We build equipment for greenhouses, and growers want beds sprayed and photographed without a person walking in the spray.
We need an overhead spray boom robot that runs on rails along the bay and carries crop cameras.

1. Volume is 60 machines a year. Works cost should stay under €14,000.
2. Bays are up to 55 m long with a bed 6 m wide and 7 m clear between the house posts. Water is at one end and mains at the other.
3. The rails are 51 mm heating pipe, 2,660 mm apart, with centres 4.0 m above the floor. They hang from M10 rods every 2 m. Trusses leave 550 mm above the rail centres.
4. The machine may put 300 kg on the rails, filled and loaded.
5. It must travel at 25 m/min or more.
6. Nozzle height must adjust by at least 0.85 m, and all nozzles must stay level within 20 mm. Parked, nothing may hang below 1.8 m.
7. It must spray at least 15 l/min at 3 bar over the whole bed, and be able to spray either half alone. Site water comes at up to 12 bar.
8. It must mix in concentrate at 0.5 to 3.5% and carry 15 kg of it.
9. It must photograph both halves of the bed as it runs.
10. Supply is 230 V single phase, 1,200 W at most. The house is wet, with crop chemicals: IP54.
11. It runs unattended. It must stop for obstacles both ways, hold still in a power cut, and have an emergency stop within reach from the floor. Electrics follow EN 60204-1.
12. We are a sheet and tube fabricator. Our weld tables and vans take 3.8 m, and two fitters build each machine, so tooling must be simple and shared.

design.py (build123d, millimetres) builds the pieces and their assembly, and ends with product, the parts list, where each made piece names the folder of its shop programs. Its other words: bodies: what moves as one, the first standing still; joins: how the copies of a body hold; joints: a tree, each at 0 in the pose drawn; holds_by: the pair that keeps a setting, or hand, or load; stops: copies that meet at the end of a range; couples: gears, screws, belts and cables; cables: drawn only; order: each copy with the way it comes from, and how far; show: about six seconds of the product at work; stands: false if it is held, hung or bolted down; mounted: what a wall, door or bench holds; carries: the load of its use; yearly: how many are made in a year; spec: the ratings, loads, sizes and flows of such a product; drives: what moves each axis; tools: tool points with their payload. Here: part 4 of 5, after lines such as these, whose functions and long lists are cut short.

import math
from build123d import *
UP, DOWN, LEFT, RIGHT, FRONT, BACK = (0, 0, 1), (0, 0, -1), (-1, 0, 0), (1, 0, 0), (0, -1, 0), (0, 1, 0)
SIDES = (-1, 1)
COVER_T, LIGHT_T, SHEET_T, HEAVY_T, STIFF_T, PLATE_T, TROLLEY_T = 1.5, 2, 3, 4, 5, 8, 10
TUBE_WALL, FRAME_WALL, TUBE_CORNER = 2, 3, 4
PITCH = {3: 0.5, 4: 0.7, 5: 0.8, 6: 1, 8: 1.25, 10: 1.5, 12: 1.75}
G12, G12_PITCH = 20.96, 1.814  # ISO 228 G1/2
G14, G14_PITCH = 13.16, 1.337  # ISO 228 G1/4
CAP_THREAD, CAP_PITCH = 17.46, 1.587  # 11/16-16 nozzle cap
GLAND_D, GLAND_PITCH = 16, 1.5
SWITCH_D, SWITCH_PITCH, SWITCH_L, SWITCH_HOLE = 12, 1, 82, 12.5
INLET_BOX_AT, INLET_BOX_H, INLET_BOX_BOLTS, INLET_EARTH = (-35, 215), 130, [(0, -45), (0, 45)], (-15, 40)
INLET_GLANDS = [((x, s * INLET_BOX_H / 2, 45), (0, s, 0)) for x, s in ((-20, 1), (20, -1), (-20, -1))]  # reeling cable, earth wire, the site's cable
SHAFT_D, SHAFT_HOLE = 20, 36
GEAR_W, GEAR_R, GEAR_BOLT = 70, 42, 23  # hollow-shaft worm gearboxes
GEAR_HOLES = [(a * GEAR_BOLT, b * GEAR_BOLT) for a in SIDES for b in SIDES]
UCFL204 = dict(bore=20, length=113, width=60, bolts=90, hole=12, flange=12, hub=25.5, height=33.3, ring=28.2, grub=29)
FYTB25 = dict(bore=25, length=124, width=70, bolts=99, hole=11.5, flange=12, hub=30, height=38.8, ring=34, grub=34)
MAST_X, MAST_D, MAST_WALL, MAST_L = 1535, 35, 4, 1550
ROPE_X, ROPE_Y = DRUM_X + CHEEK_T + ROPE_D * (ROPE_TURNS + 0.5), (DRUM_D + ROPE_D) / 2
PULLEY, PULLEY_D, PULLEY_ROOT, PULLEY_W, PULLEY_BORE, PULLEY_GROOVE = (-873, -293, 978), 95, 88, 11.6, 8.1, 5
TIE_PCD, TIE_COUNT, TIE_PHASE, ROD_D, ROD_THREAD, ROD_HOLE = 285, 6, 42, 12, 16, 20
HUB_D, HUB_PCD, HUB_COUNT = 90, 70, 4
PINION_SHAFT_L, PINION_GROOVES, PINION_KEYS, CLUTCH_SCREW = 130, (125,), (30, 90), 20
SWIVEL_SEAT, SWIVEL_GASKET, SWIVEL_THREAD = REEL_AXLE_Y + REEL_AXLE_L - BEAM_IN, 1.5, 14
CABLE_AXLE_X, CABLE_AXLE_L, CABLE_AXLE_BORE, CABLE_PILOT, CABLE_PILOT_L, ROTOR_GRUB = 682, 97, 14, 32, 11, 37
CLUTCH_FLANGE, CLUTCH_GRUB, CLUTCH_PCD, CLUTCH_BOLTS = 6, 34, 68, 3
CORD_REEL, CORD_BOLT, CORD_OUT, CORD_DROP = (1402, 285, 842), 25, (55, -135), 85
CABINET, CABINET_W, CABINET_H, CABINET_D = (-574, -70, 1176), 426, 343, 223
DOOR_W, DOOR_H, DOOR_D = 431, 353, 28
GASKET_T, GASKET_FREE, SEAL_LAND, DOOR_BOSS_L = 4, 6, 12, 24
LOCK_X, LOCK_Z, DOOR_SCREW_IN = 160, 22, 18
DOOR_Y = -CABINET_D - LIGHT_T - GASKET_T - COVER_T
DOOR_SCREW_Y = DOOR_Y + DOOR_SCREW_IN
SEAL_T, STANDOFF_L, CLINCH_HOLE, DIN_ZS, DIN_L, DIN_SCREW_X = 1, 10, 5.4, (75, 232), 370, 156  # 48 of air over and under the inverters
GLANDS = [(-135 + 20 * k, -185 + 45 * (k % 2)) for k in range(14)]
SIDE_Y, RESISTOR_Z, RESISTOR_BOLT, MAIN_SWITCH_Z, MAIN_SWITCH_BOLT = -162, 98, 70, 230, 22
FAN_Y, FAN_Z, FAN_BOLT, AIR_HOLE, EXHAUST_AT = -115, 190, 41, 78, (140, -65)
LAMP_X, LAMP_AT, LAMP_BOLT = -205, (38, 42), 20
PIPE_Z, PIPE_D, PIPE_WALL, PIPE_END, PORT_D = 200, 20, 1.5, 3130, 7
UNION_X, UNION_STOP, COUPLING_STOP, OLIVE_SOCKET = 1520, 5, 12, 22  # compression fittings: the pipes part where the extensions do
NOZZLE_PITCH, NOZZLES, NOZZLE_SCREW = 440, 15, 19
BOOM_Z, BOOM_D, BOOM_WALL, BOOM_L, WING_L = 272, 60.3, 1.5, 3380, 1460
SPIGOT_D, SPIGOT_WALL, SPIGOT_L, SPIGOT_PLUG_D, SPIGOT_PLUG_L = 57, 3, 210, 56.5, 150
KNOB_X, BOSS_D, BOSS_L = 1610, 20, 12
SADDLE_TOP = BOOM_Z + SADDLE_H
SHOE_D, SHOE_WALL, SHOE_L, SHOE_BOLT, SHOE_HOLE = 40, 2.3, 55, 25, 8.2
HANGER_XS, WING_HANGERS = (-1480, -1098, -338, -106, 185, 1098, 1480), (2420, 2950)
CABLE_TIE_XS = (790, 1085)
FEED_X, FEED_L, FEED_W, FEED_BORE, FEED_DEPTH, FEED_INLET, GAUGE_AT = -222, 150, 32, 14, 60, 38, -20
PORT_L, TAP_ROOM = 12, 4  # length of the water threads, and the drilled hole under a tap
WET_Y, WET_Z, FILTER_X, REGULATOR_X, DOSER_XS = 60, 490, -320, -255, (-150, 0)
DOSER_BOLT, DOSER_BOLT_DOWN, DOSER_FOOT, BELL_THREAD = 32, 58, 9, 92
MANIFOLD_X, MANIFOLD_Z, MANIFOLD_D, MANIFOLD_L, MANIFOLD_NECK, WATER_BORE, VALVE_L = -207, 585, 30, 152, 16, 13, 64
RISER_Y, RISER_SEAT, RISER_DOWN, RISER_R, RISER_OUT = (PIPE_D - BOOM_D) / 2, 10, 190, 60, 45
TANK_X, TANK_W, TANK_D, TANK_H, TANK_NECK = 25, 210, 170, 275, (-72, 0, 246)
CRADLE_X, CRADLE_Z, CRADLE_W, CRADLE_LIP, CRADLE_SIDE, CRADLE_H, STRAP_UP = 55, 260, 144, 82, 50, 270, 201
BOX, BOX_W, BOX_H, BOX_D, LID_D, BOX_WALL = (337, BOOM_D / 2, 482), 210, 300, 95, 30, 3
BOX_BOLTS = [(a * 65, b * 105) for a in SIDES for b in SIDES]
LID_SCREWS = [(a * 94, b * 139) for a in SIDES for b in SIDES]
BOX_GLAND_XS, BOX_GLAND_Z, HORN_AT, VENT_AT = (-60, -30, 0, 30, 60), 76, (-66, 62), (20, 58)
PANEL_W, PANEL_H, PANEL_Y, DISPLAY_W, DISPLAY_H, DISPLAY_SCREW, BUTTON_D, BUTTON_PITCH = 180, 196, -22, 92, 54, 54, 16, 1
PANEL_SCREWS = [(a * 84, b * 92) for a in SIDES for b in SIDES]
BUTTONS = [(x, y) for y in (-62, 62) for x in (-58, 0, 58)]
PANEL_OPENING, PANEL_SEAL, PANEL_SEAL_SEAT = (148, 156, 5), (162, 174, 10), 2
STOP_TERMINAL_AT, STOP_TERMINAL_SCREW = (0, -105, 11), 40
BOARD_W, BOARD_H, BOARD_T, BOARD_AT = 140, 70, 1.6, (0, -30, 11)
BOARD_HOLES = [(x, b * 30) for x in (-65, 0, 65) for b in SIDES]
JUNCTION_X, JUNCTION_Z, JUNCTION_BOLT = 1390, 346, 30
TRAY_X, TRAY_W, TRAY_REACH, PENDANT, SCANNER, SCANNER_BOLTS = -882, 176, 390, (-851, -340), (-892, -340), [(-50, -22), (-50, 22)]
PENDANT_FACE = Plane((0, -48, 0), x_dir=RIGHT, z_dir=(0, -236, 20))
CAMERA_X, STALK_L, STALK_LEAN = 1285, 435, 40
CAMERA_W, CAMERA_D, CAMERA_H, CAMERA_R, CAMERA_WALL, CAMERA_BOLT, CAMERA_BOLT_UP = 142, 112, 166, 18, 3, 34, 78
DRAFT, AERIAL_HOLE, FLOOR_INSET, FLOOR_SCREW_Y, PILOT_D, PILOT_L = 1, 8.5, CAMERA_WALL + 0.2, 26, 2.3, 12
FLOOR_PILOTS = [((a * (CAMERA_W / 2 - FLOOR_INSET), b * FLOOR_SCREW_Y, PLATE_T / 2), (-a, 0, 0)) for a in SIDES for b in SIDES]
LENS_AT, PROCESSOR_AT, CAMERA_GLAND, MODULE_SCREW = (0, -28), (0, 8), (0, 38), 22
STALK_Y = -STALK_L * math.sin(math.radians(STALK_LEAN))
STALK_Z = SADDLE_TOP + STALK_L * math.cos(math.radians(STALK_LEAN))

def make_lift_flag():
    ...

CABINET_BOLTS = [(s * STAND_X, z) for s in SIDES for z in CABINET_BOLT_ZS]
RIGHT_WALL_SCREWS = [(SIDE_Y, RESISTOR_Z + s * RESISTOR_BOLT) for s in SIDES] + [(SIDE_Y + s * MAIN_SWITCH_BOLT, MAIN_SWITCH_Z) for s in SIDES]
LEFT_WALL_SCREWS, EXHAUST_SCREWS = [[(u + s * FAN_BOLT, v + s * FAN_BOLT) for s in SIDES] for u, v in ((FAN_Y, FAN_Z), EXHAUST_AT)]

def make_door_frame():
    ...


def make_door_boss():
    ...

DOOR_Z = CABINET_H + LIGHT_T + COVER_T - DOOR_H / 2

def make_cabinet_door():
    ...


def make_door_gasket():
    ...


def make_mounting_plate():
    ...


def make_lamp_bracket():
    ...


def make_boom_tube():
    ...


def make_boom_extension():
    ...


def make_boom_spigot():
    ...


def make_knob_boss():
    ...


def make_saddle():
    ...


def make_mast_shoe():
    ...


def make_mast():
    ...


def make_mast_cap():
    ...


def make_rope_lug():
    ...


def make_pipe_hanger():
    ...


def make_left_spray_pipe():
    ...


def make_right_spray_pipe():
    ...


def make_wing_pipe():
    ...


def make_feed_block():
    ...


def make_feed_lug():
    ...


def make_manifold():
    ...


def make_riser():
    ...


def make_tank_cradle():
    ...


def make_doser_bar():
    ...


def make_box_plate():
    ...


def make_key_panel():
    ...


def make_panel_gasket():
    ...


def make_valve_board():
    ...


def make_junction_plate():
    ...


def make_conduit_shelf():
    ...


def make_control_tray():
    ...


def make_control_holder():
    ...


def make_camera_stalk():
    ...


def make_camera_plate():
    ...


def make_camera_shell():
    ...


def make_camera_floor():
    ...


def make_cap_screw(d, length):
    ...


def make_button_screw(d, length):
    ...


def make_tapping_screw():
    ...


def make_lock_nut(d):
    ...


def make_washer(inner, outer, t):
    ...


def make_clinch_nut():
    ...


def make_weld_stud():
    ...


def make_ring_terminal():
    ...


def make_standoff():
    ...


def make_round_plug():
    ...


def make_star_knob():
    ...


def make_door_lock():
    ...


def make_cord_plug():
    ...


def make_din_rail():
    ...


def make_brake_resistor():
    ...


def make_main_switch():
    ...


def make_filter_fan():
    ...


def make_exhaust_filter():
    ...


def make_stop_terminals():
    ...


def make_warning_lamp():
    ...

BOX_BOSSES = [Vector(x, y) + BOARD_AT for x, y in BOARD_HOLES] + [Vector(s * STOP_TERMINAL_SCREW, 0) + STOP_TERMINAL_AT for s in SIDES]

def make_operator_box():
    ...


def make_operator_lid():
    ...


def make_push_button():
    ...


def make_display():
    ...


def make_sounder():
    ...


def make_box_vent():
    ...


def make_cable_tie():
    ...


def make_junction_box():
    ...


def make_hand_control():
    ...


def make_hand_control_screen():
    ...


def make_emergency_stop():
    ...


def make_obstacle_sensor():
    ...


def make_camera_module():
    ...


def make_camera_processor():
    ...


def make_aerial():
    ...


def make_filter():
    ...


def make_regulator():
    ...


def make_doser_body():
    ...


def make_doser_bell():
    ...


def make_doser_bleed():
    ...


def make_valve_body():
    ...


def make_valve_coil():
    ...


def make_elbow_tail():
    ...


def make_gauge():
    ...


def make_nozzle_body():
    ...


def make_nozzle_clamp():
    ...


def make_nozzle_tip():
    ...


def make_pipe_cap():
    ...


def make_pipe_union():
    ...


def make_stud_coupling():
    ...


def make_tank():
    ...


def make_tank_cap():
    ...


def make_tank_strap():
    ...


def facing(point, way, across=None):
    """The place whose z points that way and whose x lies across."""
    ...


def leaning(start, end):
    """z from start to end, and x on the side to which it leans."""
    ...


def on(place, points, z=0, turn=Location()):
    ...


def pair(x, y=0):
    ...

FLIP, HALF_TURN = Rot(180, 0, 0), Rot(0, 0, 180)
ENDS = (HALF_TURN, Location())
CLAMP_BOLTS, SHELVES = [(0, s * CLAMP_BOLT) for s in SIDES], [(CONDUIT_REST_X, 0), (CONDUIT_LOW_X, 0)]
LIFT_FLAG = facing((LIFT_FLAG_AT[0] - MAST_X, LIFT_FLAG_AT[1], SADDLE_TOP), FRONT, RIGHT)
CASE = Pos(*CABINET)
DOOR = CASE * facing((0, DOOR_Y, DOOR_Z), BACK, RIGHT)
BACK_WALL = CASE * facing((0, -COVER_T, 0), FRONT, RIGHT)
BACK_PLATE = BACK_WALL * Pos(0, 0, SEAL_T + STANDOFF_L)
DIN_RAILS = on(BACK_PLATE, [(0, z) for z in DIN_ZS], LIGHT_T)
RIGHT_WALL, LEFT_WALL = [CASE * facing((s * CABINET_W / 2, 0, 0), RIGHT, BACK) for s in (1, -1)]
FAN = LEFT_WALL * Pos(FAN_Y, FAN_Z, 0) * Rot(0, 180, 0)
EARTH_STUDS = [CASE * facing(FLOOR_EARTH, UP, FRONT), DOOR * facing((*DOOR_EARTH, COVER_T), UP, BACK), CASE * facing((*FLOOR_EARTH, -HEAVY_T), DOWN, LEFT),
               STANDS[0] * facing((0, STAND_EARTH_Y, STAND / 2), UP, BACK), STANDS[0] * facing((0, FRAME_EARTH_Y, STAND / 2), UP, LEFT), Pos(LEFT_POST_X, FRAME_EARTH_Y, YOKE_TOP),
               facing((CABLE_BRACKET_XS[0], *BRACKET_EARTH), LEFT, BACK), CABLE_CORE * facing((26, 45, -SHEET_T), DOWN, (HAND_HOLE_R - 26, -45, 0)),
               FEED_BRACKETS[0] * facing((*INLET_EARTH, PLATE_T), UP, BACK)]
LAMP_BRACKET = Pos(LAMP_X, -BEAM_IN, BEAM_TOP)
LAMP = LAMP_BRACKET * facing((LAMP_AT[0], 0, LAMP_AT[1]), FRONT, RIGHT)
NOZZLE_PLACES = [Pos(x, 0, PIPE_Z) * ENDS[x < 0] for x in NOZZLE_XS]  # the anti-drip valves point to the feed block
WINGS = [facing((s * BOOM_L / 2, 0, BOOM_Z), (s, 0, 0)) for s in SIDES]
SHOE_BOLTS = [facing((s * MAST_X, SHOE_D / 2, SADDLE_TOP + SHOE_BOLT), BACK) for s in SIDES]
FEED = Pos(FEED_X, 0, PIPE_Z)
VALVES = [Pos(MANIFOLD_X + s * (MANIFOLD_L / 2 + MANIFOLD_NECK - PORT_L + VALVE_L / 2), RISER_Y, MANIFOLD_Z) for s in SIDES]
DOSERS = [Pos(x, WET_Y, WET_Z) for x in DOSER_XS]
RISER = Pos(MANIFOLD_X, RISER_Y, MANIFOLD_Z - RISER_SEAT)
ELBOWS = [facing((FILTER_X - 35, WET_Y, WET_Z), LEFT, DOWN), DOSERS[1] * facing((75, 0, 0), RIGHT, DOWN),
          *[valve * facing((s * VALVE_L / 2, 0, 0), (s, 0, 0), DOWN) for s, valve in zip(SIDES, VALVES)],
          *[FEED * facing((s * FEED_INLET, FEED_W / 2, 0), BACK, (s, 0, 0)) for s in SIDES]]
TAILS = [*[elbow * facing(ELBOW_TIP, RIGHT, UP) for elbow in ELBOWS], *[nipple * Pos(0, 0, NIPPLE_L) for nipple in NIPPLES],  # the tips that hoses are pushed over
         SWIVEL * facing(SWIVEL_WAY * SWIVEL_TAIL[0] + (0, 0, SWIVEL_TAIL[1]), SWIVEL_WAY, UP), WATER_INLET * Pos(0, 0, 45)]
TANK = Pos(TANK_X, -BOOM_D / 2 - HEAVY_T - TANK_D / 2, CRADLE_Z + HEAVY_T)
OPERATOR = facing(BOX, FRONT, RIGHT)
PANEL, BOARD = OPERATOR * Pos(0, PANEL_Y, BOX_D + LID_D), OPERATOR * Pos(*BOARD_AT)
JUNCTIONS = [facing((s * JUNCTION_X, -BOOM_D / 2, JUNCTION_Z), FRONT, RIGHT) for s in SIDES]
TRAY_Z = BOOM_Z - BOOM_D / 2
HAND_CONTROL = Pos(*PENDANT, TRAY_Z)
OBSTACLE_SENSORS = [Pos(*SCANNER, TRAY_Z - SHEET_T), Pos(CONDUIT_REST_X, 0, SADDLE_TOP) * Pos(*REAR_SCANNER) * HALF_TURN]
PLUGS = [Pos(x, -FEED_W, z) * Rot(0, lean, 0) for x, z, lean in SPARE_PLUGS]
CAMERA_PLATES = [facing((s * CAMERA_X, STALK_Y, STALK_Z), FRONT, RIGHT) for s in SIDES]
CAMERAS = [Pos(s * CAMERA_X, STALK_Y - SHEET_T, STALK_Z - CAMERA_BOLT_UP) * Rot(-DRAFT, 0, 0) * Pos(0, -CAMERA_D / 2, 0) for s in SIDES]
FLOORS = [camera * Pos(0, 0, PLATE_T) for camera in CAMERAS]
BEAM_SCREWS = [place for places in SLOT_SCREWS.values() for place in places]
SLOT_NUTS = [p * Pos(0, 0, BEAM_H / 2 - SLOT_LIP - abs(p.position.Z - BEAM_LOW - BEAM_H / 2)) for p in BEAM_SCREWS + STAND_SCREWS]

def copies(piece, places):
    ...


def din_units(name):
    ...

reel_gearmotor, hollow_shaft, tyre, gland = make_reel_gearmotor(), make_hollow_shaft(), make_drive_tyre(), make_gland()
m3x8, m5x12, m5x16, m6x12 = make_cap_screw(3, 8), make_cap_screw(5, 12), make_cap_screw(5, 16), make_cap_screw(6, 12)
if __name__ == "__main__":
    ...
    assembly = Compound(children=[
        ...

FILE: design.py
        CASE * facing((0, -CABINET_D, 0), FRONT, RIGHT) * make_door_frame(),  # Door frame-1
        *copies(make_door_boss(), on(DOOR, pair(LOCK_X, DOOR_Z - LOCK_Z), COVER_T) + on(CASE, pair(LOCK_X, DOOR_SCREW_Y), CABINET_H, FLIP)),  # Door boss
        DOOR * make_cabinet_door(),  # Cabinet door-1
        CASE * facing((0, DOOR_Y + COVER_T + GASKET_FREE, 0), FRONT, RIGHT) * make_door_gasket(),  # Door gasket-1
        *copies(make_door_lock(), on(DOOR, pair(LOCK_X, DOOR_Z - LOCK_Z), 0, FLIP)),  # Door wing screw
        *copies(make_button_screw(6, 10), [DOOR * facing((s * LOCK_X, -DOOR_H / 2, DOOR_SCREW_IN), FRONT) for s in SIDES]),  # Door screw
        BACK_PLATE * make_mounting_plate(),  # Mounting plate-1
        *copies(make_clinch_nut(), [p for rail in DIN_RAILS for p in on(rail, pair(DIN_SCREW_X), -LIGHT_T, FLIP)]),  # Clinch nut
        *copies(make_washer(6.7, 11, SEAL_T), on(BACK_WALL, CABINET_BOLTS)),  # Sealing washer
        *copies(make_standoff(), on(BACK_WALL, CABINET_BOLTS, SEAL_T)),  # Spacer sleeve
        *copies(make_cap_screw(6, 25), on(BACK_WALL, CABINET_BOLTS, -COVER_T - TUBE_WALL, FLIP)),  # Cabinet bolt
        *copies(make_lock_nut(6), on(BACK_PLATE, CABINET_BOLTS, LIGHT_T)),  # Cabinet nut
        *copies(make_weld_stud(), EARTH_STUDS),  # Earth stud
        *copies(make_ring_terminal(), [stud * Pos(0, 0, 1) for stud in EARTH_STUDS]),  # Earth lug
        *copies(make_washer(6.4, 12, 1.6), [stud * Pos(0, 0, 1.8) for stud in EARTH_STUDS]),  # Earth washer
        *copies(make_lock_nut(6), [stud * Pos(0, 0, 3.4) for stud in EARTH_STUDS]),  # Earth nut
        *copies(make_din_rail(), DIN_RAILS),  # DIN rail
        *copies(make_cap_screw(4, 6), [p for rail in DIN_RAILS for p in on(rail, pair(DIN_SCREW_X), 1)]),  # DIN rail screw, thread lock
        *din_units("Terminal strip"),  # Terminal strip
        *din_units("Circuit breaker"),  # Circuit breaker
        *din_units("Drive contactor"),  # Drive contactor
        *din_units("Safety relay"),  # Safety relay
        *din_units("Controller"),  # Controller
        *din_units("Reel driver"),  # Reel driver
        *din_units("Inverter"),  # Inverter
        *din_units("Power supply"),  # Power supply
        *din_units("Fuse module"),  # Fuse module
        *din_units("End clamp"),  # End clamp
        *copies(gland, on(CASE, GLANDS, -HEAVY_T, FLIP)),  # Cabinet gland
        RIGHT_WALL * Pos(SIDE_Y, RESISTOR_Z, 0) * make_brake_resistor(),  # Braking resistor-1
        RIGHT_WALL * Pos(SIDE_Y, MAIN_SWITCH_Z, 0) * make_main_switch(),  # Main switch-1
        FAN * make_filter_fan(),  # Filter fan-1
        CASE * Pos(*EXHAUST_AT, -HEAVY_T) * FLIP * make_exhaust_filter(),  # Exhaust filter-1
        *copies(m5x16, on(CASE, EXHAUST_SCREWS)),  # Exhaust screw
        *copies(m5x12, on(RIGHT_WALL, RIGHT_WALL_SCREWS, -COVER_T, FLIP) + on(LEFT_WALL, LEFT_WALL_SCREWS, COVER_T)),  # Wall screw
        LAMP_BRACKET * make_lamp_bracket(),  # Lamp bracket-1
        LAMP * make_warning_lamp(),  # Warning lamp-1
        *copies(make_cap_screw(4, 12), on(LAMP, pair(LAMP_BOLT), -SHEET_T, FLIP)),  # Lamp screw

        facing((-BOOM_L / 2, 0, BOOM_Z), RIGHT, BACK) * make_boom_tube(),  # Boom tube-1
        *copies(make_boom_extension(), WINGS),  # Boom extension
        *copies(make_boom_spigot(), [wing * Pos(0, 0, -SPIGOT_PLUG_L) for wing in WINGS]),  # Boom spigot
        *copies(make_round_plug(), [wing * Pos(0, 0, WING_L) for wing in WINGS]),  # Boom end cap
        *copies(make_knob_boss(), on(Location(), pair(KNOB_X), BOOM_Z + BOOM_D / 2)),  # Knob boss
        *copies(make_star_knob(), on(Location(), pair(KNOB_X), BOOM_Z + SPIGOT_PLUG_D / 2)),  # Star knob
        *copies(make_saddle(), on(Location(), pair(MAST_X) + pair(CAMERA_X) + SHELVES, BOOM_Z)),  # Saddle
        *copies(make_mast_shoe(), on(Location(), pair(MAST_X), SADDLE_TOP)),  # Mast shoe
        LIFT_FLAG * make_lift_flag(),  # Lift flag-1
        *copies(make_mast(), on(Location(), pair(MAST_X), SADDLE_TOP)),  # Mast
        *copies(make_mast_cap(), [end * Pos(MAST_X, 0, SADDLE_TOP + MAST_L) for end in ENDS]),  # Mast cap
        *copies(make_cap_screw(8, 55), SHOE_BOLTS),  # Mast bolt
        *copies(make_lock_nut(8), [bolt * Pos(0, 0, -SHOE_D) * FLIP for bolt in SHOE_BOLTS]),  # Mast nut
        *copies(make_rope_lug(), [facing((s * ROPE_X - HEAVY_T / 2, 0, BOOM_Z), RIGHT, BACK) for s in SIDES]),  # Rope lug
        *copies(make_conduit_shelf(), on(Location(), SHELVES, SADDLE_TOP)),  # Conduit shelf
        *copies(make_pipe_hanger(), [Pos(x, 0, PIPE_Z) * ENDS[x < 0] for x in (*HANGER_XS, *[s * x for s in SIDES for x in WING_HANGERS])]),  # Pipe hanger
        FEED * make_feed_block(),  # Feed block-1
        FEED * make_feed_lug(),  # Feed lug-1
        FEED * facing((0, FEED_W / 2 + HEAVY_T, 0), BACK) * make_cap_screw(6, 14),  # Feed screw, thread lock-1
        *copies(make_stud_coupling(), [FEED * facing((s * FEED_L / 2, 0, 0), (s, 0, 0), UP) for s in SIDES]),  # Stud coupling
        facing((UNION_STOP - UNION_X, 0, PIPE_Z), RIGHT, DOWN) * make_left_spray_pipe(),  # Left spray pipe-1
        facing((UNION_X - UNION_STOP, 0, PIPE_Z), LEFT, DOWN) * make_right_spray_pipe(),  # Right spray pipe-1
        *copies(make_pipe_union(), [facing((s * UNION_X, 0, PIPE_Z), RIGHT, UP) for s in SIDES]),  # Pipe union
        *copies(make_wing_pipe(), [facing((s * PIPE_END, 0, PIPE_Z), (-s, 0, 0), DOWN) for s in SIDES]),  # Wing pipe
        *copies(make_cable_tie(), [facing((x, 0, BOOM_Z), RIGHT, BACK) for x in CABLE_TIE_XS]),  # Cable tie
        *copies(make_pipe_cap(), [facing((s * PIPE_END, 0, PIPE_Z), (s, 0, 0)) for s in SIDES]),  # Pipe cap
        *copies(make_nozzle_body(), NOZZLE_PLACES),  # Nozzle body
        *copies(make_nozzle_clamp(), NOZZLE_PLACES),  # Nozzle clamp
        *copies(make_cap_screw(4, 25), [nozzle * Pos(0, NOZZLE_SCREW, -15) * FLIP for nozzle in NOZZLE_PLACES]),  # Nozzle screw
        *copies(make_nozzle_tip(), [nozzle * Pos(0, 0, -48) for nozzle in NOZZLE_PLACES]),  # Nozzle tip
        FEED * Pos(GAUGE_AT, 0, -FEED_W / 2) * make_gauge(),  # Pressure gauge-1
        *copies(make_cord_plug(), PLUGS),  # Accessory plug
        Pos(CRADLE_X, -BOOM_D / 2, CRADLE_Z) * make_tank_cradle(),  # Tank cradle-1
        facing((0, PLATE_T - BOOM_D / 2, WET_Z - DOSER_BOLT_DOWN), FRONT, RIGHT) * make_doser_bar(),  # Doser bar-1
        TANK * make_tank(),  # Tank-1
        TANK * Pos(*TANK_NECK) * make_tank_cap(),  # Tank cap-1
        TANK * Pos(0, 0, STRAP_UP) * make_tank_strap(),  # Tank strap-1
        *copies(make_doser_body(), DOSERS),  # Doser body
        *copies(make_doser_bell(), [doser * Pos(0, 0, 40) for doser in DOSERS]),  # Doser bell
        *copies(make_doser_bleed(), [doser * Pos(0, 0, 176) for doser in DOSERS]),  # Doser bleed cap
        *copies(m5x16, [doser * facing((s * DOSER_BOLT, PLATE_T + DOSER_FOOT - WET_Y - BOOM_D / 2, -DOSER_BOLT_DOWN), BACK) for doser in DOSERS for s in SIDES]),  # Doser screw
        Pos(FILTER_X, WET_Y, WET_Z) * make_filter(),  # Water filter-1
        Pos(REGULATOR_X, WET_Y, WET_Z) * make_regulator(),  # Pressure regulator-1
        RISER * make_riser(),  # Riser-1
        facing((MANIFOLD_X, RISER_Y, MANIFOLD_Z), RIGHT, DOWN) * make_manifold(),  # Manifold-1
        *copies(make_valve_body(), VALVES),  # Section valve
        *copies(make_valve_coil(), [valve * Pos(0, 0, 32) for valve in VALVES]),  # Section valve coil
        *copies(make_elbow_tail(), ELBOWS),  # Elbow hose tail
        OPERATOR * Pos(0, 0, -STIFF_T) * make_box_plate(),  # Box plate-1
        OPERATOR * make_operator_box(),  # Operator box-1
        *copies(m5x12, on(OPERATOR, BOX_BOLTS, -STIFF_T, FLIP)),  # Box screw
        OPERATOR * Pos(0, 0, BOX_D) * make_operator_lid(),  # Operator box lid-1
        *copies(make_cap_screw(4, 16), on(OPERATOR, LID_SCREWS, BOX_D + 6)),  # Lid screw
        PANEL * make_key_panel(),  # Key panel-1
        PANEL * Pos(0, 0, -PANEL_SEAL_SEAT) * make_panel_gasket(),  # Panel gasket-1
        *copies(make_push_button(), on(PANEL, BUTTONS[1:], SHEET_T)),  # Push button
        *copies(make_push_button(), on(PANEL, BUTTONS[:1], SHEET_T)),  # Stop button
        PANEL * Pos(0, 0, SHEET_T) * make_display(),  # Display-1
        *copies(m3x8, on(PANEL, PANEL_SCREWS, SHEET_T) + on(PANEL, pair(DISPLAY_SCREW), SHEET_T + 3)),  # Panel screw
        BOARD * make_valve_board(),  # Valve board-1
        OPERATOR * Pos(*STOP_TERMINAL_AT) * make_stop_terminals(),  # Stop terminals-1
        *copies(m3x8, on(BOARD, BOARD_HOLES, BOARD_T) + on(OPERATOR * Pos(*STOP_TERMINAL_AT), pair(STOP_TERMINAL_SCREW), 3)),  # Board screw
        *copies(gland, [OPERATOR * facing((x, -BOX_H / 2, BOX_GLAND_Z), FRONT) for x in BOX_GLAND_XS]),  # Box gland
        OPERATOR * facing((HORN_AT[0], BOX_H / 2, HORN_AT[1]), BACK) * make_sounder(),  # Sounder-1
        OPERATOR * facing((VENT_AT[0], BOX_H / 2, VENT_AT[1]), BACK) * make_box_vent(),  # Box vent-1
        *copies(make_junction_plate(), JUNCTIONS),  # Junction plate
        *copies(make_junction_box(), [place * Pos(0, 0, HEAVY_T) for place in JUNCTIONS]),  # Junction box
        *copies(m5x16, [p for place in JUNCTIONS for p in on(place, pair(JUNCTION_BOLT), 0, FLIP)]),  # Junction screw
        Pos(TRAY_X, 0, TRAY_Z) * make_control_tray(),  # Control tray-1
        facing((PENDANT[0], PULLEY[1] + SHEET_T / 2, TRAY_Z), FRONT, RIGHT) * make_control_holder(),  # Control holder-1
        HAND_CONTROL * make_hand_control(),  # Hand control-1
        HAND_CONTROL * PENDANT_FACE.location * Pos(0, 100, -2) * make_hand_control_screen(),  # Hand control screen-1
        HAND_CONTROL * PENDANT_FACE.location * Pos(0, 203, 0) * make_emergency_stop(),  # Emergency stop-1
        *copies(make_obstacle_sensor(), OBSTACLE_SENSORS),  # Obstacle sensor
        *copies(m5x16, [p for sensor, t in zip(OBSTACLE_SENSORS, (SHEET_T, PLATE_T)) for p in on(sensor, SCANNER_BOLTS, t)]),  # Tray screw

        *copies(make_camera_stalk(), [leaning((s * CAMERA_X, 0, SADDLE_TOP), (s * CAMERA_X, STALK_Y, STALK_Z)) for s in SIDES]),  # Camera stalk
        *copies(make_camera_plate(), CAMERA_PLATES),  # Camera plate
        *copies(make_camera_shell(), CAMERAS),  # Camera shell
        *copies(m5x16, [p for place in CAMERA_PLATES for p in on(place, pair(CAMERA_BOLT), 0, FLIP)]),  # Camera bolt
        *copies(make_washer(5.3, 15, 1.2), [p for place in CAMERA_PLATES for p in on(place, pair(CAMERA_BOLT), SHEET_T + CAMERA_WALL)]),  # Camera washer
        *copies(make_lock_nut(5), [p for place in CAMERA_PLATES for p in on(place, pair(CAMERA_BOLT), SHEET_T + CAMERA_WALL + 1.2)]),  # Camera nut
        *copies(make_aerial(), [camera * Pos(0, 0, CAMERA_H) for camera in CAMERAS]),  # Aerial
        *copies(make_lock_nut(8), [camera * Pos(0, 0, CAMERA_H - CAMERA_WALL) * FLIP for camera in CAMERAS]),  # Aerial nut
        *copies(make_camera_floor(), CAMERAS),  # Camera floor
        *copies(make_tapping_screw(), [camera * facing(at, way) * Pos(0, 0, -FLOOR_INSET) * FLIP for camera in CAMERAS for at, way in FLOOR_PILOTS]),  # Floor screw
        *copies(make_camera_module(), [floor * Pos(*LENS_AT) for floor in FLOORS]),  # Camera module
        *copies(make_camera_processor(), [floor * Pos(*PROCESSOR_AT) for floor in FLOORS]),  # Camera processor
        *copies(make_cap_screw(3, 16), [p for camera in CAMERAS for at in (LENS_AT, PROCESSOR_AT) for p in on(camera * Pos(*at), pair(MODULE_SCREW), 0, FLIP)]),  # Module screw
        *copies(gland, [camera * Pos(*CAMERA_GLAND) * FLIP for camera in CAMERAS]),  # Camera gland
    ])


# The product

STAINLESS, FREE_STAINLESS, STEEL, ALLOY, ALLOY_SHEET, ACETAL = "stainless steel 304", "stainless steel 303", "mild steel S235", "aluminium 6061-T6", "aluminium 5052-H32", "acetal (POM)"
STEEL_SHEET, GALVANISED, EXTRUSION, BRASS = "steel DC01", "galvanised steel DX51D", "aluminium 6063-T6", "brass CW617N"
RAIL_PAINT, CABINET_PAINT, BLACK, BOX_GREY = "#d9dccf paint", "#aebfc6 paint", "black plastic", "#b4bcc2 plastic"


def made(material=STAINLESS, finish="stainless steel"):
    return {"material": material, "finish": finish}


def bought(name, material, finish, grams, *threads):
    return {"bought": name, "material": material, "finish": finish, "grams": grams, **({"threads": list(threads)} if threads else {})}


def springy(entry):
    return {**entry, "flexible": True}


def standard(name):
    return {"bought": name, "material": STAINLESS, "finish": "stainless steel"}


def thread(d, start, way, length, pitch=None, male=False):
    return {"male": male, "d": d, "pitch": pitch or PITCH[d], "from": list(Vector(start)), "to": list(Vector(start) + Vector(way) * length)}


def tapped(d, points, depth, z=0, way=UP):
    return [thread(d, (x, y, z), way, depth) for x, y in points]


def grub_thread(unit):
    return thread(6, (0, unit["bore"] / 2, unit["grub"]), BACK, (unit["ring"] - unit["bore"]) / 2)


def water_threads(half, male_inlet=True):
    return [thread(G12, (-half, 0, 0), LEFT if male_inlet else RIGHT, PORT_L + 2 * (not male_inlet), G12_PITCH, male_inlet), thread(G12, (half, 0, 0), LEFT, PORT_L + 2, G12_PITCH)]


ORIGIN = (0, 0, 0)
GEAR_THREADS = tapped(6, GEAR_HOLES, 14) + tapped(6, GEAR_HOLES, 14, GEAR_W, DOWN)
TRAVEL_MOTOR = "worm gearmotor 230 V 370 W 1400 rpm, gearbox 15:1, 30 N m, hollow shaft 20, spring brake 2 N m, IP55"
LIFT_MOTOR = "worm gearmotor 230 V 250 W 1400 rpm, gearbox 40:1, 40 N m, hollow shaft 20, spring brake 4 N m, IP55"
REEL_MOTOR = "brushless servo motor 24 V 180 W 3000 rpm with worm gearbox 40:1, 15 N m, hollow shaft 20, IP65"
UNIT_20, UNIT_25 = [f"oval flanged bearing unit {size}, sealed, with grub screws" for size in ("UCFL204, shaft 20", "FYTB 25 TF, shaft 25, holes 11.5 for M10")]
ENCODER_UNIT, SWIVEL_UNIT, SLIP_RING_UNIT = "hollow-shaft encoder 24 V, 1024 pulses, bore 20, with clamp ring", "ball-bearing water swivel G1/2 with torque arm, 20 bar", "enclosed slip ring, 3 x 16 A 250 V, bore 20"
CORD_UNIT, HAND_UNIT = "spring cord reel 24 V, 5 m", "hand control 24 V with screen and two-channel emergency stop, IP65"
DOSER_UNIT, VALVE_UNIT = "water-driven doser 0.2 to 2%, 3 m3/h, 6 bar, G1/2", "solenoid valve G1/2, 24 V 10 W, 10 bar, normally shut, damped to close in 1 s"
GLAND = bought("GLAND M16", "PA6", "grey plastic", 7, thread(GLAND_D, ORIGIN, DOWN, 8, GLAND_PITCH, True))
BUTTON_THREAD = thread(BUTTON_D, ORIGIN, DOWN, 14, BUTTON_PITCH, True)
IDLER_BODIES, SHEAVE_BODIES = ["left idler", "right idler"], ["hose sheave", "first cable sheave", "second cable sheave"]
EARTH_BODIES = ["carriage"] * 7 + ["cable drum", "rails"]
MIDDLE_PIPES = ["Left spray pipe-1", "Right spray pipe-1"]

# Most screws in tapped metal get thread lock, but not those that pass through plastics or hold a door or lid.
PIECES = {  # name: its body (or one for each copy), copies, what it is
    "Rail": ("rails", 2, made(STEEL, RAIL_PAINT)),
    "Rail hook": ("rails", 6, made(STEEL, RAIL_PAINT)),
    "End plate": ("rails", 4, made(STEEL, RAIL_PAINT)),
    "Stop spigot": ("rails", 4, made(STEEL, RAIL_PAINT)),
    "Stop bolt": ("rails", 4, standard("ISO4762 M8x65")),
    "Stop nut": ("rails", 4, standard("ISO7040 M8")),
    "Switch flag": ("rails", 2, made(STEEL, RAIL_PAINT)),
    "Feed bracket": ("rails", 2, made(STEEL, RAIL_PAINT)),
    "Buffer": ("rails", 4, bought("rubber buffer 30 x 30 with stud M8 x 20", "rubber NR", "black rubber", 40, thread(8, ORIGIN, DOWN, 20, male=True))),
    "Inlet hose tail": ("rails", 1, bought("bulkhead hose tail G1/2 x 13", STAINLESS, "stainless steel", 90, thread(G12, ORIGIN, DOWN, 24, G12_PITCH, True))),
    "Cable grip": ("rails", 1, bought("cord grip G1/2 with wire-mesh stocking, for cable of 8 to 10 mm, 1 kN", STAINLESS, "stainless steel", 85, thread(G12, ORIGIN, DOWN, 14, G12_PITCH, True))),
    "Inlet box": ("rails", 1, bought("enclosed circuit breaker with residual current trip, 230 V C16 30 mA, two poles, lockable, IP65", "PC V0", BOX_GREY, 520, *tapped(5, INLET_BOX_BOLTS, 12),
                                     *[thread(GLAND_D, at, -Vector(way), 12, GLAND_PITCH) for at, way in INLET_GLANDS])),
    "Inlet screw": ("rails", 2, standard("ISO4762 M5x16")),
    "Inlet gland": ("rails", len(INLET_GLANDS), GLAND),
    "Trolley plate": ("carriage", 2, made()),
    "Top tie": ("carriage", 1, made()),
    "Left post": ("carriage", 1, made()),
    "Post socket": ("carriage", 1, made()),
    "Right post": ("carriage", 1, made()),
    "Post knee": ("carriage", 1, made()),
    "Knee plate": ("carriage", 1, made()),
    "Post stub": ("carriage", 1, made()),
    "Yoke": ("carriage", 2, made()),
    "Yoke foot": ("carriage", 4, made()),
    "Motor plate": ("carriage", 2, made()),
    "Sheave plate": ("carriage", 2, made()),
    "Sheave post": ("carriage", 1, made()),
    "Sheave pad": ("carriage", 1, made()),
    "Sheave": (SHEAVE_BODIES, 3, made(ACETAL, BLACK)),
    "Sheave pin": ("carriage", 3, bought("shoulder screw ISO7379 12 x 30, M10, stainless", STAINLESS, "stainless steel", 50, thread(10, ORIGIN, DOWN, 16, male=True))),
    "Sheave nut": ("carriage", 3, standard("ISO7040 M10")),
    "Keeper screw, thread lock": ("carriage", 3, standard("ISO4017 M6x35")),
    "Anti-derail hook": ("carriage", 4, made()),
    "Hook screw, thread lock": ("carriage", 8, standard("ISO4762 M8x14")),
    "Flange bearing": ("carriage", 6, bought(UNIT_20, "cast iron", "black paint", 388)),
    "Flange bearing inner ring": (["drive axle"] * 2 + ["lift shaft"] * 2 + ["cable drum", "drive axle"], 6, bought(UNIT_20, "bearing steel 100Cr6", "bright steel", 72, grub_thread(UCFL204))),
    "Grub screw": (["drive axle"] * 2 + ["lift shaft"] * 2 + ["cable drum", "drive axle"] + ["hose drum"] * 2 + ["cable drum"] * 2, 10, standard("ISO4026 M6x6")),
    "Axle bearing washer": ("carriage", 4, standard("ISO7089 M10")),
    "Axle bearing screw": ("carriage", 4, standard("ISO4762 M10x25")),
    "Bearing bolt": ("carriage", 6, standard("ISO4762 M10x30")),
    "Slip ring bolt": ("carriage", 2, standard("ISO4762 M10x35")),
    "Bearing nut": ("carriage", 8, standard("ISO7040 M10")),
    "Long drive shaft": ("drive axle", 1, made(FREE_STAINLESS)),
    "Short drive shaft": ("drive axle", 1, made(FREE_STAINLESS)),
    "Travel tube": ("drive axle", 1, made()),
    "Drive wheel": ("drive axle", 2, made(ALLOY, "aluminium")),
    "Drive tyre": ("drive axle", 2, made("TPU", "black rubber")),
    "Travel gearmotor": ("carriage", 1, bought(TRAVEL_MOTOR, "aluminium A380", "#4a5560 paint", 9800, *GEAR_THREADS)),
    "Travel gearmotor output": ("drive axle", 1, bought(TRAVEL_MOTOR, "steel C45", "bright steel", 500)),
    "Travel encoder": ("carriage", 1, bought(ENCODER_UNIT, ALLOY, "black paint", 180)),
    "Travel encoder hub": ("drive axle", 1, bought(ENCODER_UNIT, STAINLESS, "stainless steel", 120)),
    "Gearbox screw, thread lock": ("carriage", 22, standard("ISO4762 M6x12")),
    "Key": (["drive axle"] * 3 + ["lift shaft"] + ["reel pinion"] * 2 + ["cable drum"] * 2, 8, bought("parallel key DIN6885 A 6 x 6 x 32, stainless", STAINLESS, "stainless steel", 9)),
    "Spring pin": (["drive axle"] * 2 + ["lift shaft"] * 4, 6, bought("spring pin ISO8752 6 x 26, stainless", "stainless spring steel 301", "stainless steel", 4)),
    "Idler axle": ("carriage", 2, made(FREE_STAINLESS)),
    "Idler nut": ("carriage", 2, standard("ISO7040 M12")),
    "Idler wheel": (IDLER_BODIES, 2, made(ALLOY, "aluminium")),
    "Idler tyre": (IDLER_BODIES, 2, {**made("TPU", "black rubber"), "folder": "drive_tyre"}),
    "Idler bearing inner ring": ("carriage", 4, {"bought": "BEARING 6204"}),  # 2RS, with a seal on each side
    "Idler bearing outer ring": ([body for body in IDLER_BODIES for _ in SIDES], 4, {"bought": "BEARING 6204"}),
    "Bore circlip": (IDLER_BODIES, 2, springy(bought("bore circlip DIN 472 47 x 1.75, groove 49.5 x 1.85", "stainless spring steel 301", "stainless steel", 7))),
    "Circlip": (["carriage"] * 2 + ["drive axle"] * 4 + ["reel pinion", "cable drum"], 8, springy(bought("shaft circlip DIN 471 20 x 1.2, groove 19 x 1.3", "stainless spring steel 301", "stainless steel", 1.3))),
    "Limit switch": ("carriage", 4, bought("inductive sensor M12 x 1, 24 V, 8 mm on all metals, IP67", STAINLESS, "black paint", 35, thread(SWITCH_D, ORIGIN, DOWN, SWITCH_L - 8, SWITCH_PITCH, True))),
    "Switch nut": ("carriage", 8, standard("ISO4035 M12x1")),
    "Cross beam": ("carriage", 2, made(EXTRUSION, "aluminium")),
    "Beam screw, thread lock": ("carriage", len(BEAM_SCREWS), standard("ISO4762 M8x16")),
    "Slot nut": ("carriage", len(SLOT_NUTS), bought("T-slot nut for profile, slot 8, M8, stainless, serrated", STAINLESS, "stainless steel", 12.6, thread(8, (0, 0, 1.2), DOWN, 7.6))),  # bites through the anodising, and so earths the beams
    "End frame": ("carriage", 2, made()),
    "Mast sleeve": ("carriage", 2, made()),
    "Screw boss": ("carriage", 4, made()),
    "Sleeve collar": ("carriage", 2, made()),
    "Switch bracket": ("carriage", 2, made()),
    "Rope guard": ("carriage", 4, made()),
    "Brace": ("carriage", 4, made()),
    "Brace foot": ("carriage", 4, made()),
    "Slide bush": ("carriage", 4, made(ACETAL, BLACK)),
    "Bush screw": ("carriage", 4, standard("ISO4762 M5x12")),
    "Lift bracket": ("carriage", 1, made()),
    "Lift gearmotor": ("carriage", 1, bought(LIFT_MOTOR, "aluminium A380", "#7d8a8c paint", 9200, *GEAR_THREADS)),
    "Lift gearmotor output": ("lift shaft", 1, bought(LIFT_MOTOR, "steel C45", "bright steel", 500)),
    "Lift shaft": ("lift shaft", 1, made(FREE_STAINLESS)),
    "Lift tube": ("lift shaft", 2, made()),
    "Lift drum": ("lift shaft", 2, made(FREE_STAINLESS)),
    "Lift rope": ("lift shaft", 2, bought("braided HMPE rope 4 mm, 15 kN, 2.8 m with a spliced eye", "HDPE", BLACK, 28)),
    "Height sensor": ("carriage", 1, bought("draw-wire absolute encoder 24 V, 2.5 m, IP65", ALLOY, "#24408f paint", 700)),
    "Pulley bracket": ("carriage", 1, made()),
    "Wire pulley": ("wire pulley", 1, made(ACETAL, "#c5d0dc plastic")),
    "Pulley screw": ("carriage", 1, bought("shoulder screw ISO7379 8 x 12, M6, stainless", STAINLESS, "stainless steel", 12, thread(6, ORIGIN, DOWN, 11, male=True))),
    "Pulley nut": ("carriage", 1, standard("ISO7040 M6")),
    "Conduit bar": ("carriage", 1, made()),
    "Conduit clamp": (["carriage", "boom"], 2, bought("pipe clamp DIN 3015, 50 mm", "PP", BLACK, 70)),
    "Conduit screw": (["carriage"] * 2 + ["boom"] * 2, 4, standard("ISO4762 M6x70")),
    "Conduit nut": ("carriage", 2, standard("ISO7040 M6")),
    "Reel axle": ("hose drum", 1, made()),
    "Axle plug": ("hose drum", 1, made()),
    "Hose nipple": (["hose drum", "boom"], 2, made()),
    "Hose clamp": (["boom"] * 6 + ["hose drum", "boom", "carriage", "rails"], len(TAILS), bought("worm-drive hose clip DIN 3017, 12 to 22 mm, stainless", STAINLESS, "stainless steel", 14)),
    "Reel hub": ("hose drum", 2, made()),
    "Reel flange": ("hose drum", 2, made(ALLOY_SHEET, "#97a3b5 paint")),
    "Reel core": ("hose drum", 1, made(ALLOY_SHEET, "aluminium")),
    "Tie rod": ("hose drum", TIE_COUNT, made(ALLOY, "aluminium")),
    "Flange screw, thread lock": ("hose drum", 2 * TIE_COUNT, standard("ISO7380 M6x16")),
    "Hub screw, thread lock": ("hose drum", HUB_COUNT, standard("ISO4762 M6x12")),
    "Sprocket spacer": ("hose drum", 1, made(ALLOY, "aluminium")),
    "Reel sprocket": ("hose drum", 1, bought("plate sprocket 08B-1, 38 teeth, bore 40, 4 holes on 70", "steel C45", "zinc steel", 930)),
    "Sprocket screw": ("hose drum", HUB_COUNT, standard("ISO4762 M6x80")),
    "Hose coil": ("hose drum", 1, bought("coil of spray hose 13 x 19 mm, 20 bar, 80 m, full of water", "rubber EPDM", "black rubber", 25500)),
    "Reel pedestal": ("carriage", 2, made()),
    "Reel bearing": ("carriage", 2, bought(UNIT_25, "cast iron", "black paint", 520)),
    "Reel bearing inner ring": ("hose drum", 2, bought(UNIT_25, "bearing steel 100Cr6", "bright steel", 100, grub_thread(FYTB25))),
    "Reel bolt": ("carriage", 4, standard("ISO7380 M10x35")),
    "Reel nut": ("carriage", 4, standard("ISO7040 M10")),
    "Swivel body": ("carriage", 1, bought(SWIVEL_UNIT, STAINLESS, "stainless steel", 650)),
    "Swivel spindle": ("hose drum", 1, bought(SWIVEL_UNIT, STAINLESS, "stainless steel", 250, thread(G12, (0, 0, SWIVEL_SEAT - SWIVEL_THREAD), UP, SWIVEL_THREAD + 1, G12_PITCH))),
    "Swivel washer": ("hose drum", 1, bought("copper sealing washer 13 x 18.5 x 1.5, for G1/2", "copper", "copper", 1.8)),
    "Torque pin": ("carriage", 1, bought("shoulder screw ISO7379 8 x 50, M6, stainless", STAINLESS, "stainless steel", 27, thread(6, ORIGIN, DOWN, 11, male=True))),
    "Torque pin nut": ("carriage", 1, standard("ISO7040 M6")),
    "Guide arm": ("carriage", 1, made()),
    "Roller rod": ("carriage", 2, made(FREE_STAINLESS)),
    "Guide roller": (["upper roller", "lower roller"], 2, made(ACETAL, "#c9ccd0 plastic")),
    "Roller screw, thread lock": ("carriage", 4, standard("ISO7380 M6x16")),
    "Hose keeper": ("carriage", 1, made()),
    "Reel motor bracket": ("carriage", 1, made()),
    "Reel gearmotor": ("carriage", 2, bought(REEL_MOTOR, "aluminium A380", "#8b9696 paint", 3400, *GEAR_THREADS)),
    "Reel gearmotor output": (["reel pinion", "cable drum"], 2, bought(REEL_MOTOR, "steel C45", "bright steel", 500)),
    "Pinion shaft": (["reel pinion", "cable drum"], 2, made(FREE_STAINLESS)),

    "Clutch sprocket": ("reel pinion", 1, bought("slip clutch 12 N m with sprocket 08B-1, 15 teeth, bore 20, keyway 6", "steel C45", "zinc steel", 520, thread(6, (0, 23, CLUTCH_SCREW), FRONT, 13))),
    "Clutch set screw": ("reel pinion", 1, standard("ISO4026 M6x12")),
    "Chain": ("carriage", 1, bought("roller chain 08B-1, simplex, 78 pitches, stainless", STAINLESS, "grey steel", 690)),  # over 2.7 m from the ground, and guarded from below
    "Chain guard": ("carriage", 1, made()),
    "Cable axle": ("cable drum", 1, made()),
    "Cable core": ("cable drum", 1, made()),
    "Core grommet": ("cable drum", 1, bought("rubber grommet for a 32 mm hole, 32 x 26, 2 mm panel", "rubber EPDM", "black rubber", 3)),
    "Cable clutch": ("cable drum", 1, bought("flanged slip clutch 4 N m, for steady slip to 40 W, bore 20, keyway 6", "steel C45", "zinc steel", 560, thread(6, (0, SHAFT_D / 2, CLUTCH_GRUB), BACK, 6))),
    "Clutch screw, thread lock": ("cable drum", CLUTCH_BOLTS, standard("ISO4762 M4x10")),
    "Cable flange": ("cable drum", 2, made()),
    "Cable coil": ("cable drum", 1, bought("reeling cable 3G1.5, 8.5 mm, 65 m, wound", "rubber CR", "black rubber", 6500)),
    "Cable reel bracket": ("carriage", 2, made()),
    "Slip ring case": ("carriage", 1, bought(SLIP_RING_UNIT, ALLOY, "aluminium", 180)),
    "Slip ring rotor": ("cable drum", 1, bought(SLIP_RING_UNIT, "PBT-GF30 V0", BLACK, 90, thread(6, (0, SHAFT_D / 2, ROTOR_GRUB), BACK, 6))),
    "Cord reel bracket": ("carriage", 1, made()),
    "Service cord reel": ("carriage", 1, bought(CORD_UNIT, "PA6-GF30", "#7f8f98 plastic", 1300, *tapped(6, pair(CORD_BOLT), 18))),
    "Service cord reel cover": ("carriage", 1, bought(CORD_UNIT, "PA6-GF30", BLACK, 200)),
    "Cord reel screw, thread lock": ("carriage", 2, standard("ISO4762 M6x20")),
    "Service plug": ("service plug", 1, bought("cord plug 24 V, IP67", "PA6", BLACK, 40)),
    "Stand tube": ("carriage", 2, made()),
    "Stand upright": ("carriage", 2, made()),
    "Tube plug": ("carriage", 6, bought("ribbed tube plug 30 x 30", "LDPE", BLACK, 6)),
    "Stand screw, thread lock": ("carriage", 4, standard("ISO4762 M8x14")),
    "Cabinet shell": ("carriage", 1, made(STEEL_SHEET, CABINET_PAINT)),
    "Cabinet roof": ("carriage", 1, made(STEEL_SHEET, CABINET_PAINT)),
    "Gland plate": ("carriage", 1, made(STEEL, CABINET_PAINT)),
    "Door frame": ("carriage", 1, made(STEEL_SHEET, CABINET_PAINT)),
    "Door boss": ("carriage", 4, made(STEEL, CABINET_PAINT)),
    "Cabinet door": ("carriage", 1, made(STEEL_SHEET, CABINET_PAINT)),
    "Door gasket": ("carriage", 1, made("foam", "black rubber")),
    "Door wing screw": ("carriage", 2, bought("wing screw M6 x 12, stainless stud", "PA6-GF30", BLACK, 14, thread(6, ORIGIN, DOWN, 12, male=True))),
    "Door screw": ("carriage", 2, standard("ISO7380 M6x10")),
    "Mounting plate": ("carriage", 1, made(GALVANISED, "zinc steel")),
    "Clinch nut": ("carriage", 4, {"bought": "CLINCH M4"}),
    "Sealing washer": ("carriage", 4, bought("bonded seal M6, 6.7 x 11 x 1, nitrile", STAINLESS, "stainless steel", 0.35)),
    "Spacer sleeve": ("carriage", 4, bought("spacer sleeve 14 x 6.4 x 10", STAINLESS, "stainless steel", 10)),
    "Cabinet bolt": ("carriage", 4, standard("ISO4762 M6x25")),
    "Cabinet nut": ("carriage", 4, standard("ISO7040 M6")),
    "Earth stud": (EARTH_BODIES, len(EARTH_STUDS), bought("weld stud M6 x 12, ISO 13918 PT, stainless", STAINLESS, "stainless steel", 2.4, thread(6, (0, 0, 2), UP, 10, male=True))),
    "Earth lug": (EARTH_BODIES, len(EARTH_STUDS), bought("crimp ring terminal M6, 1.5-2.5 mm2", "copper", "tin", 1.1)),
    "Earth washer": (EARTH_BODIES, len(EARTH_STUDS), standard("ISO7089 M6")),
    "Earth nut": (EARTH_BODIES, len(EARTH_STUDS), standard("ISO7040 M6")),
    "DIN rail": ("carriage", 2, bought("mounting rail EN 60715 35 x 7.5, 370 long", GALVANISED, "zinc steel", 123)),
    "DIN rail screw, thread lock": ("carriage", 4, standard("ISO4762 M4x6")),
    "Terminal strip": ("carriage", 1, bought("clip-on three-deck terminal blocks 2.5 mm2, 24 A, 60 ways with earth terminals", "PA6 V0", "grey plastic", 480)),
    "Circuit breaker": ("carriage", 1, bought("clip-on circuit breaker with residual current trip, 230 V C10 30 mA", "PA6 V0", "white plastic", 220)),
    "Drive contactor": ("carriage", 1, bought("clip-on safety contactor, 4 poles 25 A, coil 24 V", "PA6 V0", "dark grey plastic", 480)),
    "Safety relay": ("carriage", 1, bought("clip-on safety relay 24 V, two channels, manual reset", "PA6 V0", "yellow plastic", 190)),
    "Controller": ("carriage", 1, bought("clip-on programmable controller 24 V, 14 inputs, 10 outputs, RS-485", "PC-ABS V0", "dark grey plastic", 420)),
    "Reel driver": ("carriage", 2, bought("clip-on brushless drive 24 V 15 A with current limit", "PA6 V0", "green plastic", 180)),
    "Inverter": ("carriage", 2, bought("clip-on frequency inverter 230 V 3.5 A with brake output and chopper", "PC-ABS V0", BLACK, 900)),
    "Power supply": ("carriage", 1, bought("clip-on power supply 230 V to 24 V 40 A", ALLOY_SHEET, "aluminium", 2100)),
    "Fuse module": ("carriage", 1, bought("clip-on electronic fuse 24 V, four channels of 1 to 6 A", "PA6 V0", "grey plastic", 110)),
    "End clamp": ("carriage", 5, bought("screw-down end clamp for 35 mm rail", "PA6 V0", "grey plastic", 12)),
    "Cabinet gland": ("carriage", len(GLANDS), GLAND),
    "Braking resistor": ("carriage", 1, bought("twin braking resistor, two separate elements of 200 ohm in a ribbed case, with thermal cut-out, IP65", "aluminium 6063-T6", "#1c2a48 paint", 1500, *tapped(5, [(0, s * RESISTOR_BOLT) for s in SIDES], 14))),
    "Main switch": ("carriage", 1, bought("enclosed main switch 230 V 20 A, two poles, IP65", "PC V0", "#4a3440 plastic", 220, *tapped(5, pair(MAIN_SWITCH_BOLT), 14))),
    "Filter fan": ("carriage", 1, bought("filter fan 24 V 3 W with splash hood", "PC-ABS V0", "#aebfc6 plastic", 300, *tapped(5, [(-s * FAN_BOLT, s * FAN_BOLT) for s in SIDES], 14))),
    "Exhaust filter": ("carriage", 1, bought("outlet filter 96 x 96 with mat and gasket, IP54", "PC-ABS V0", "#aebfc6 plastic", 90, *tapped(5, [(-s * FAN_BOLT, s * FAN_BOLT) for s in SIDES], 14))),
    "Exhaust screw": ("carriage", 2, standard("ISO4762 M5x16")),
    "Wall screw": ("carriage", 6, standard("ISO4762 M5x12")),
    "Lamp bracket": ("carriage", 1, made()),
    "Warning lamp": ("carriage", 1, bought("amber LED warning lamp 24 V 2 W, IP67", "PC", "#ffa400 plastic", 60, *tapped(4, pair(LAMP_BOLT), 12))),
    "Lamp screw": ("carriage", 2, standard("ISO4762 M4x12")),
    "Boom tube": ("boom", 1, made()),
    "Boom extension": ("boom", 2, made()),
    "Boom spigot": ("boom", 2, made()),
    "Boom end cap": ("boom", 2, bought("ribbed tube plug 60.3", "LDPE", BLACK, 18)),
    "Knob boss": ("boom", 2, made()),
    "Star knob": ("boom", 2, bought("seven-lobe hand screw M8 x 20, stainless stud", "PA6-GF30", BLACK, 28, thread(8, (0, 0, 20), DOWN, 20, male=True))),
    "Saddle": ("boom", 6, made()),
    "Mast shoe": ("boom", 2, made()),
    "Lift flag": ("boom", 1, made()),
    "Mast": ("boom", 2, made()),
    "Mast cap": ("boom", 2, made()),
    "Mast bolt": ("boom", 2, standard("ISO4762 M8x55")),
    "Mast nut": ("boom", 2, standard("ISO7040 M8")),
    "Rope lug": ("boom", 2, made()),
    "Conduit shelf": ("boom", 2, made()),
    "Pipe hanger": ("boom", len(HANGER_XS) + 2 * len(WING_HANGERS), made()),
    "Feed block": ("boom", 1, made(BRASS, "brass")),
    "Left spray pipe": ("boom", 1, made()),
    "Right spray pipe": ("boom", 1, made()),
    "Wing pipe": ("boom", 2, made()),
    "Feed lug": ("boom", 1, made()),
    "Feed screw, thread lock": ("boom", 1, standard("ISO4762 M6x14")),
    "Stud coupling": ("boom", 2, bought("compression stud coupling G1/2 for 20 mm pipe", BRASS, "brass", 120, thread(G12, ORIGIN, DOWN, PORT_L, G12_PITCH, True))),
    "Pipe union": ("boom", 2, bought("straight compression union for 20 mm pipe", STAINLESS, "stainless steel", 160)),
    "Cable tie": ("boom", len(CABLE_TIE_XS), bought("cable tie 7.6 x 300", "PA6", BLACK, 3)),
    "Pipe cap": ("boom", 2, bought("compression end cap for 20 mm pipe", STAINLESS, "stainless steel", 110)),
    "Nozzle body": ("boom", NOZZLES, bought("nozzle body for 20 mm pipe, 7 mm port with O-ring, FKM anti-drip diaphragm, 20 bar", "PP-GF30", BLACK, 55, thread(CAP_THREAD, (0, 0, -48), DOWN, 10, CAP_PITCH, True))),
    "Nozzle clamp": ("boom", NOZZLES, bought("hinged pipe clip 20 mm for the nozzle body", "PP-GF30", BLACK, 12, thread(4, (0, NOZZLE_SCREW, 1), UP, 11))),
    "Nozzle screw": ("boom", NOZZLES, standard("ISO4762 M4x25")),
    "Nozzle tip": ("boom", NOZZLES, bought("flat-fan tip 110-03 with cap and gasket, 1.2 l/min at 3 bar", ACETAL, "#1838b0 plastic", 8, thread(CAP_THREAD, ORIGIN, DOWN, 10, CAP_PITCH))),
    "Pressure gauge": ("boom", 1, bought("pressure gauge 50 mm, 0 to 6 bar, G1/4", STAINLESS, "stainless steel", 120, thread(G14, ORIGIN, UP, 11, G14_PITCH, True))),
    "Accessory plug": (["boom", "hanging plug"], 2, bought("cord plug 24 V, IP67", "PA6", BLACK, 40)),
    "Tank cradle": ("boom", 1, made()),
    "Doser bar": ("boom", 1, made()),
    "Tank": ("boom", 1, bought("blow-moulded can, 8 litres", "HDPE", "#d6cdbf plastic", 420)),
    "Tank cap": ("boom", 1, bought("blow-moulded can, 8 litres", "HDPE", "white plastic", 12)),
    "Tank strap": ("boom", 1, bought("webbing strap 12 mm", "fabric", "#a9a7a2 plastic", 15)),
    "Doser body": ("boom", 2, bought(DOSER_UNIT, "PP-GF30", "#2c3644 plastic", 1200, *water_threads(75), thread(BELL_THREAD, (0, 0, 40), UP, 12, 3, True))),
    "Doser bell": ("boom", 2, bought(DOSER_UNIT, "PP-GF30", "#1838b0 plastic", 480, thread(BELL_THREAD, ORIGIN, UP, 15, 3), thread(12, (0, 0, 136), DOWN, 10))),
    "Doser bleed cap": ("boom", 2, bought(DOSER_UNIT, "PP-GF30", BLACK, 20, thread(12, ORIGIN, DOWN, 10, male=True))),
    "Doser screw": ("boom", 4, standard("ISO4762 M5x16")),
    "Water filter": ("boom", 1, bought("line strainer G1/2, 150 mesh, 16 bar", STAINLESS, "stainless steel", 900, *water_threads(35, False))),
    "Pressure regulator": ("boom", 1, bought("pressure regulator G1/2, inlet 16 bar, outlet 1.5 to 4 bar, with relief valve 5 bar", "PP-GF30", "#38464e plastic", 340, *water_threads(30))),
    "Riser": ("boom", 1, made()),
    "Manifold": ("boom", 1, {**made(), "threads": [thread(G12, (0, 0, s * MANIFOLD_L / 2), (0, 0, s), MANIFOLD_NECK, G12_PITCH, True) for s in SIDES]}),
    "Section valve": ("boom", 2, bought(VALVE_UNIT, STAINLESS, "stainless steel", 450, *water_threads(VALVE_L / 2, False), thread(10, (0, 0, 64), DOWN, 32, male=True))),
    "Section valve coil": ("boom", 2, bought(VALVE_UNIT, "PBT-GF30 V0", "#24383a plastic", 250, thread(10, ORIGIN, UP, 34))),
    "Elbow hose tail": ("boom", len(ELBOWS), bought("swivelling elbow hose tail G1/2 x 13", STAINLESS, "stainless steel", 110, thread(G12, ORIGIN, DOWN, PORT_L, G12_PITCH, True))),
    "Box plate": ("boom", 1, made()),
    "Operator box": ("boom", 1, bought("enclosure base 210 x 300 x 95, IP65, with brass inserts", "PC V0", BOX_GREY, 650, *tapped(5, BOX_BOLTS, 10), *tapped(4, LID_SCREWS, 14, BOX_D, DOWN),
                                       *[thread(3, top, DOWN, 8) for top in BOX_BOSSES],
                                       *[thread(GLAND_D, (x, -BOX_H / 2, BOX_GLAND_Z), BACK, BOX_WALL, GLAND_PITCH) for x in BOX_GLAND_XS],
                                       *[thread(GLAND_D, (x, BOX_H / 2, z), FRONT, BOX_WALL, GLAND_PITCH) for x, z in (HORN_AT, VENT_AT)])),
    "Box screw": ("boom", 4, standard("ISO4762 M5x12")),
    "Operator box lid": ("boom", 1, bought("enclosure lid 210 x 300 with gasket, panel opening and brass inserts", "PC V0", BOX_GREY, 260, *tapped(3, [(x, y + PANEL_Y) for x, y in PANEL_SCREWS], 8, LID_D, DOWN))),
    "Lid screw": ("boom", 4, standard("ISO4762 M4x16")),
    "Key panel": ("boom", 1, made(ALLOY_SHEET, "aluminium")),
    "Panel gasket": ("boom", 1, made("foam", "black rubber")),
    "Push button": ("boom", 5, bought("push button 16 mm, 24 V, IP65", "PA6", "#3c4c56 plastic", 14, BUTTON_THREAD)),
    "Stop button": ("boom", 1, bought("stop push button 16 mm, 24 V, two break contacts, IP65, red", "PA6", "#a8323c plastic", 14, BUTTON_THREAD)),
    "Display": ("boom", 1, bought("panel display 24 V with key inputs, RS-485, IP65", "PC", "#1f5548 plastic", 110)),
    "Panel screw": ("boom", 6, standard("ISO4762 M3x8")),
    "Valve board": ("boom", 1, made("FR4", "green plastic")),
    "Stop terminals": ("boom", 1, bought("through terminal block, 8 ways of 1.5 mm2, with fixing flanges", "PA6 V0", "grey plastic", 30)),
    "Board screw": ("boom", len(BOX_BOSSES), standard("ISO4762 M3x8")),
    "Box gland": ("boom", len(BOX_GLAND_XS), GLAND),
    "Sounder": ("boom", 1, bought("panel sounder 24 V, M16, IP65", "PC", "#1c2638 plastic", 60, thread(GLAND_D, ORIGIN, DOWN, 12, GLAND_PITCH, True))),
    "Box vent": ("boom", 1, bought("breather cap M16 with membrane, IP66", "PA6", BLACK, 25, thread(GLAND_D, ORIGIN, DOWN, 10, GLAND_PITCH, True))),
    "Junction plate": ("boom", 2, made()),
    "Junction box": ("boom", 2, bought("junction box 24 V with M12 sockets, IP67", "PC V0", BOX_GREY, 380, *tapped(5, pair(JUNCTION_BOLT), 16))),
    "Junction screw": ("boom", 4, standard("ISO4762 M5x16")),
    "Control tray": ("boom", 1, made()),
    "Control holder": ("boom", 1, made()),
    "Hand control": ("boom", 1, bought(HAND_UNIT, "PC-ABS V0", "#142c40 plastic", 850)),
    "Hand control screen": ("boom", 1, bought(HAND_UNIT, "PC", "#3f6a90 plastic", 25)),
    "Emergency stop": ("boom", 1, bought(HAND_UNIT, "PA6", "#c0281e plastic", 30)),
    "Obstacle sensor": ("boom", 2, bought("ultrasonic obstacle sensor 24 V, 3 m, IP67", "PBT-GF30", BLACK, 420, *tapped(5, SCANNER_BOLTS, 16, way=DOWN))),
    "Tray screw": ("boom", 4, standard("ISO4762 M5x16")),
    "Camera stalk": ("boom", 2, made()),
    "Camera plate": ("boom", 2, made()),
    "Camera shell": ("boom", 2, made("ASA", "white plastic")),
    "Camera bolt": ("boom", 4, standard("ISO4762 M5x16")),
    "Camera washer": ("boom", 4, bought("wide washer ISO 7093 5.3 x 15 x 1.2, stainless", STAINLESS, "stainless steel", 1.5)),
    "Camera nut": ("boom", 4, standard("ISO7040 M5")),
    "Aerial": ("boom", 2, bought("puck aerial 2.4 GHz with stud M8", "ASA", "#1c3048 plastic", 25, thread(8, ORIGIN, DOWN, 15, male=True))),
    "Aerial nut": ("boom", 2, standard("ISO7040 M8")),
    "Camera floor": ("boom", 2, made(ACETAL, BLACK)),
    "Floor screw": ("boom", 8, standard("TAPPING 2.9x13")),
    "Camera module": ("boom", 2, bought("12 MP camera 5 V 2 W with sealed lens tube and window", ALLOY, "black paint", 190, *tapped(3, pair(MODULE_SCREW), 10))),
    "Camera processor": ("boom", 2, bought("cased image processor with radio, 24 V 5 W", ALLOY, "aluminium", 280, *tapped(3, pair(MODULE_SCREW), 10))),
    "Module screw": ("boom", 8, standard("ISO4762 M3x16")),
    "Camera gland": ("boom", 2, GLAND),
}


def some(name, *numbers):
    """These copies of a piece, or all of them."""
    return [f"{name}-{k}" for k in numbers or range(1, PIECES[name][1] + 1)]


def named(items):
    return [copy for item in items for copy in (item if isinstance(item, list) else some(item) if item in PIECES else [item])]


def joined(how, firsts, seconds):
    """Shares the first copies out evenly among the second."""
    firsts, seconds = named([firsts]), named([seconds])
    return [[a, seconds[k * len(seconds) // len(firsts)], how] for k, a in enumerate(firsts)]


def first(*items):
    return {"put": named(items)}


def put(way, travel, *items):
    return {"put": named(items), "from": list(way), "travel": travel}


def both_ends(travel, *pieces):
    """The first half of each piece's copies comes from the left, the rest from the right; with a negative travel, both from the middle."""
    lists, ways = [named([piece]) for piece in pieces], (LEFT, RIGHT) if travel > 0 else (RIGHT, LEFT)
    return [put(ways[0], abs(travel), *[c[:len(c) // 2] for c in lists]), put(ways[1], abs(travel), *[c[len(c) // 2:] for c in lists])]


def laid(how, *items):
    return {"put": named(items), "in_place": how}


def group(name, *steps):
    return {"group": name, "steps": list(steps)}
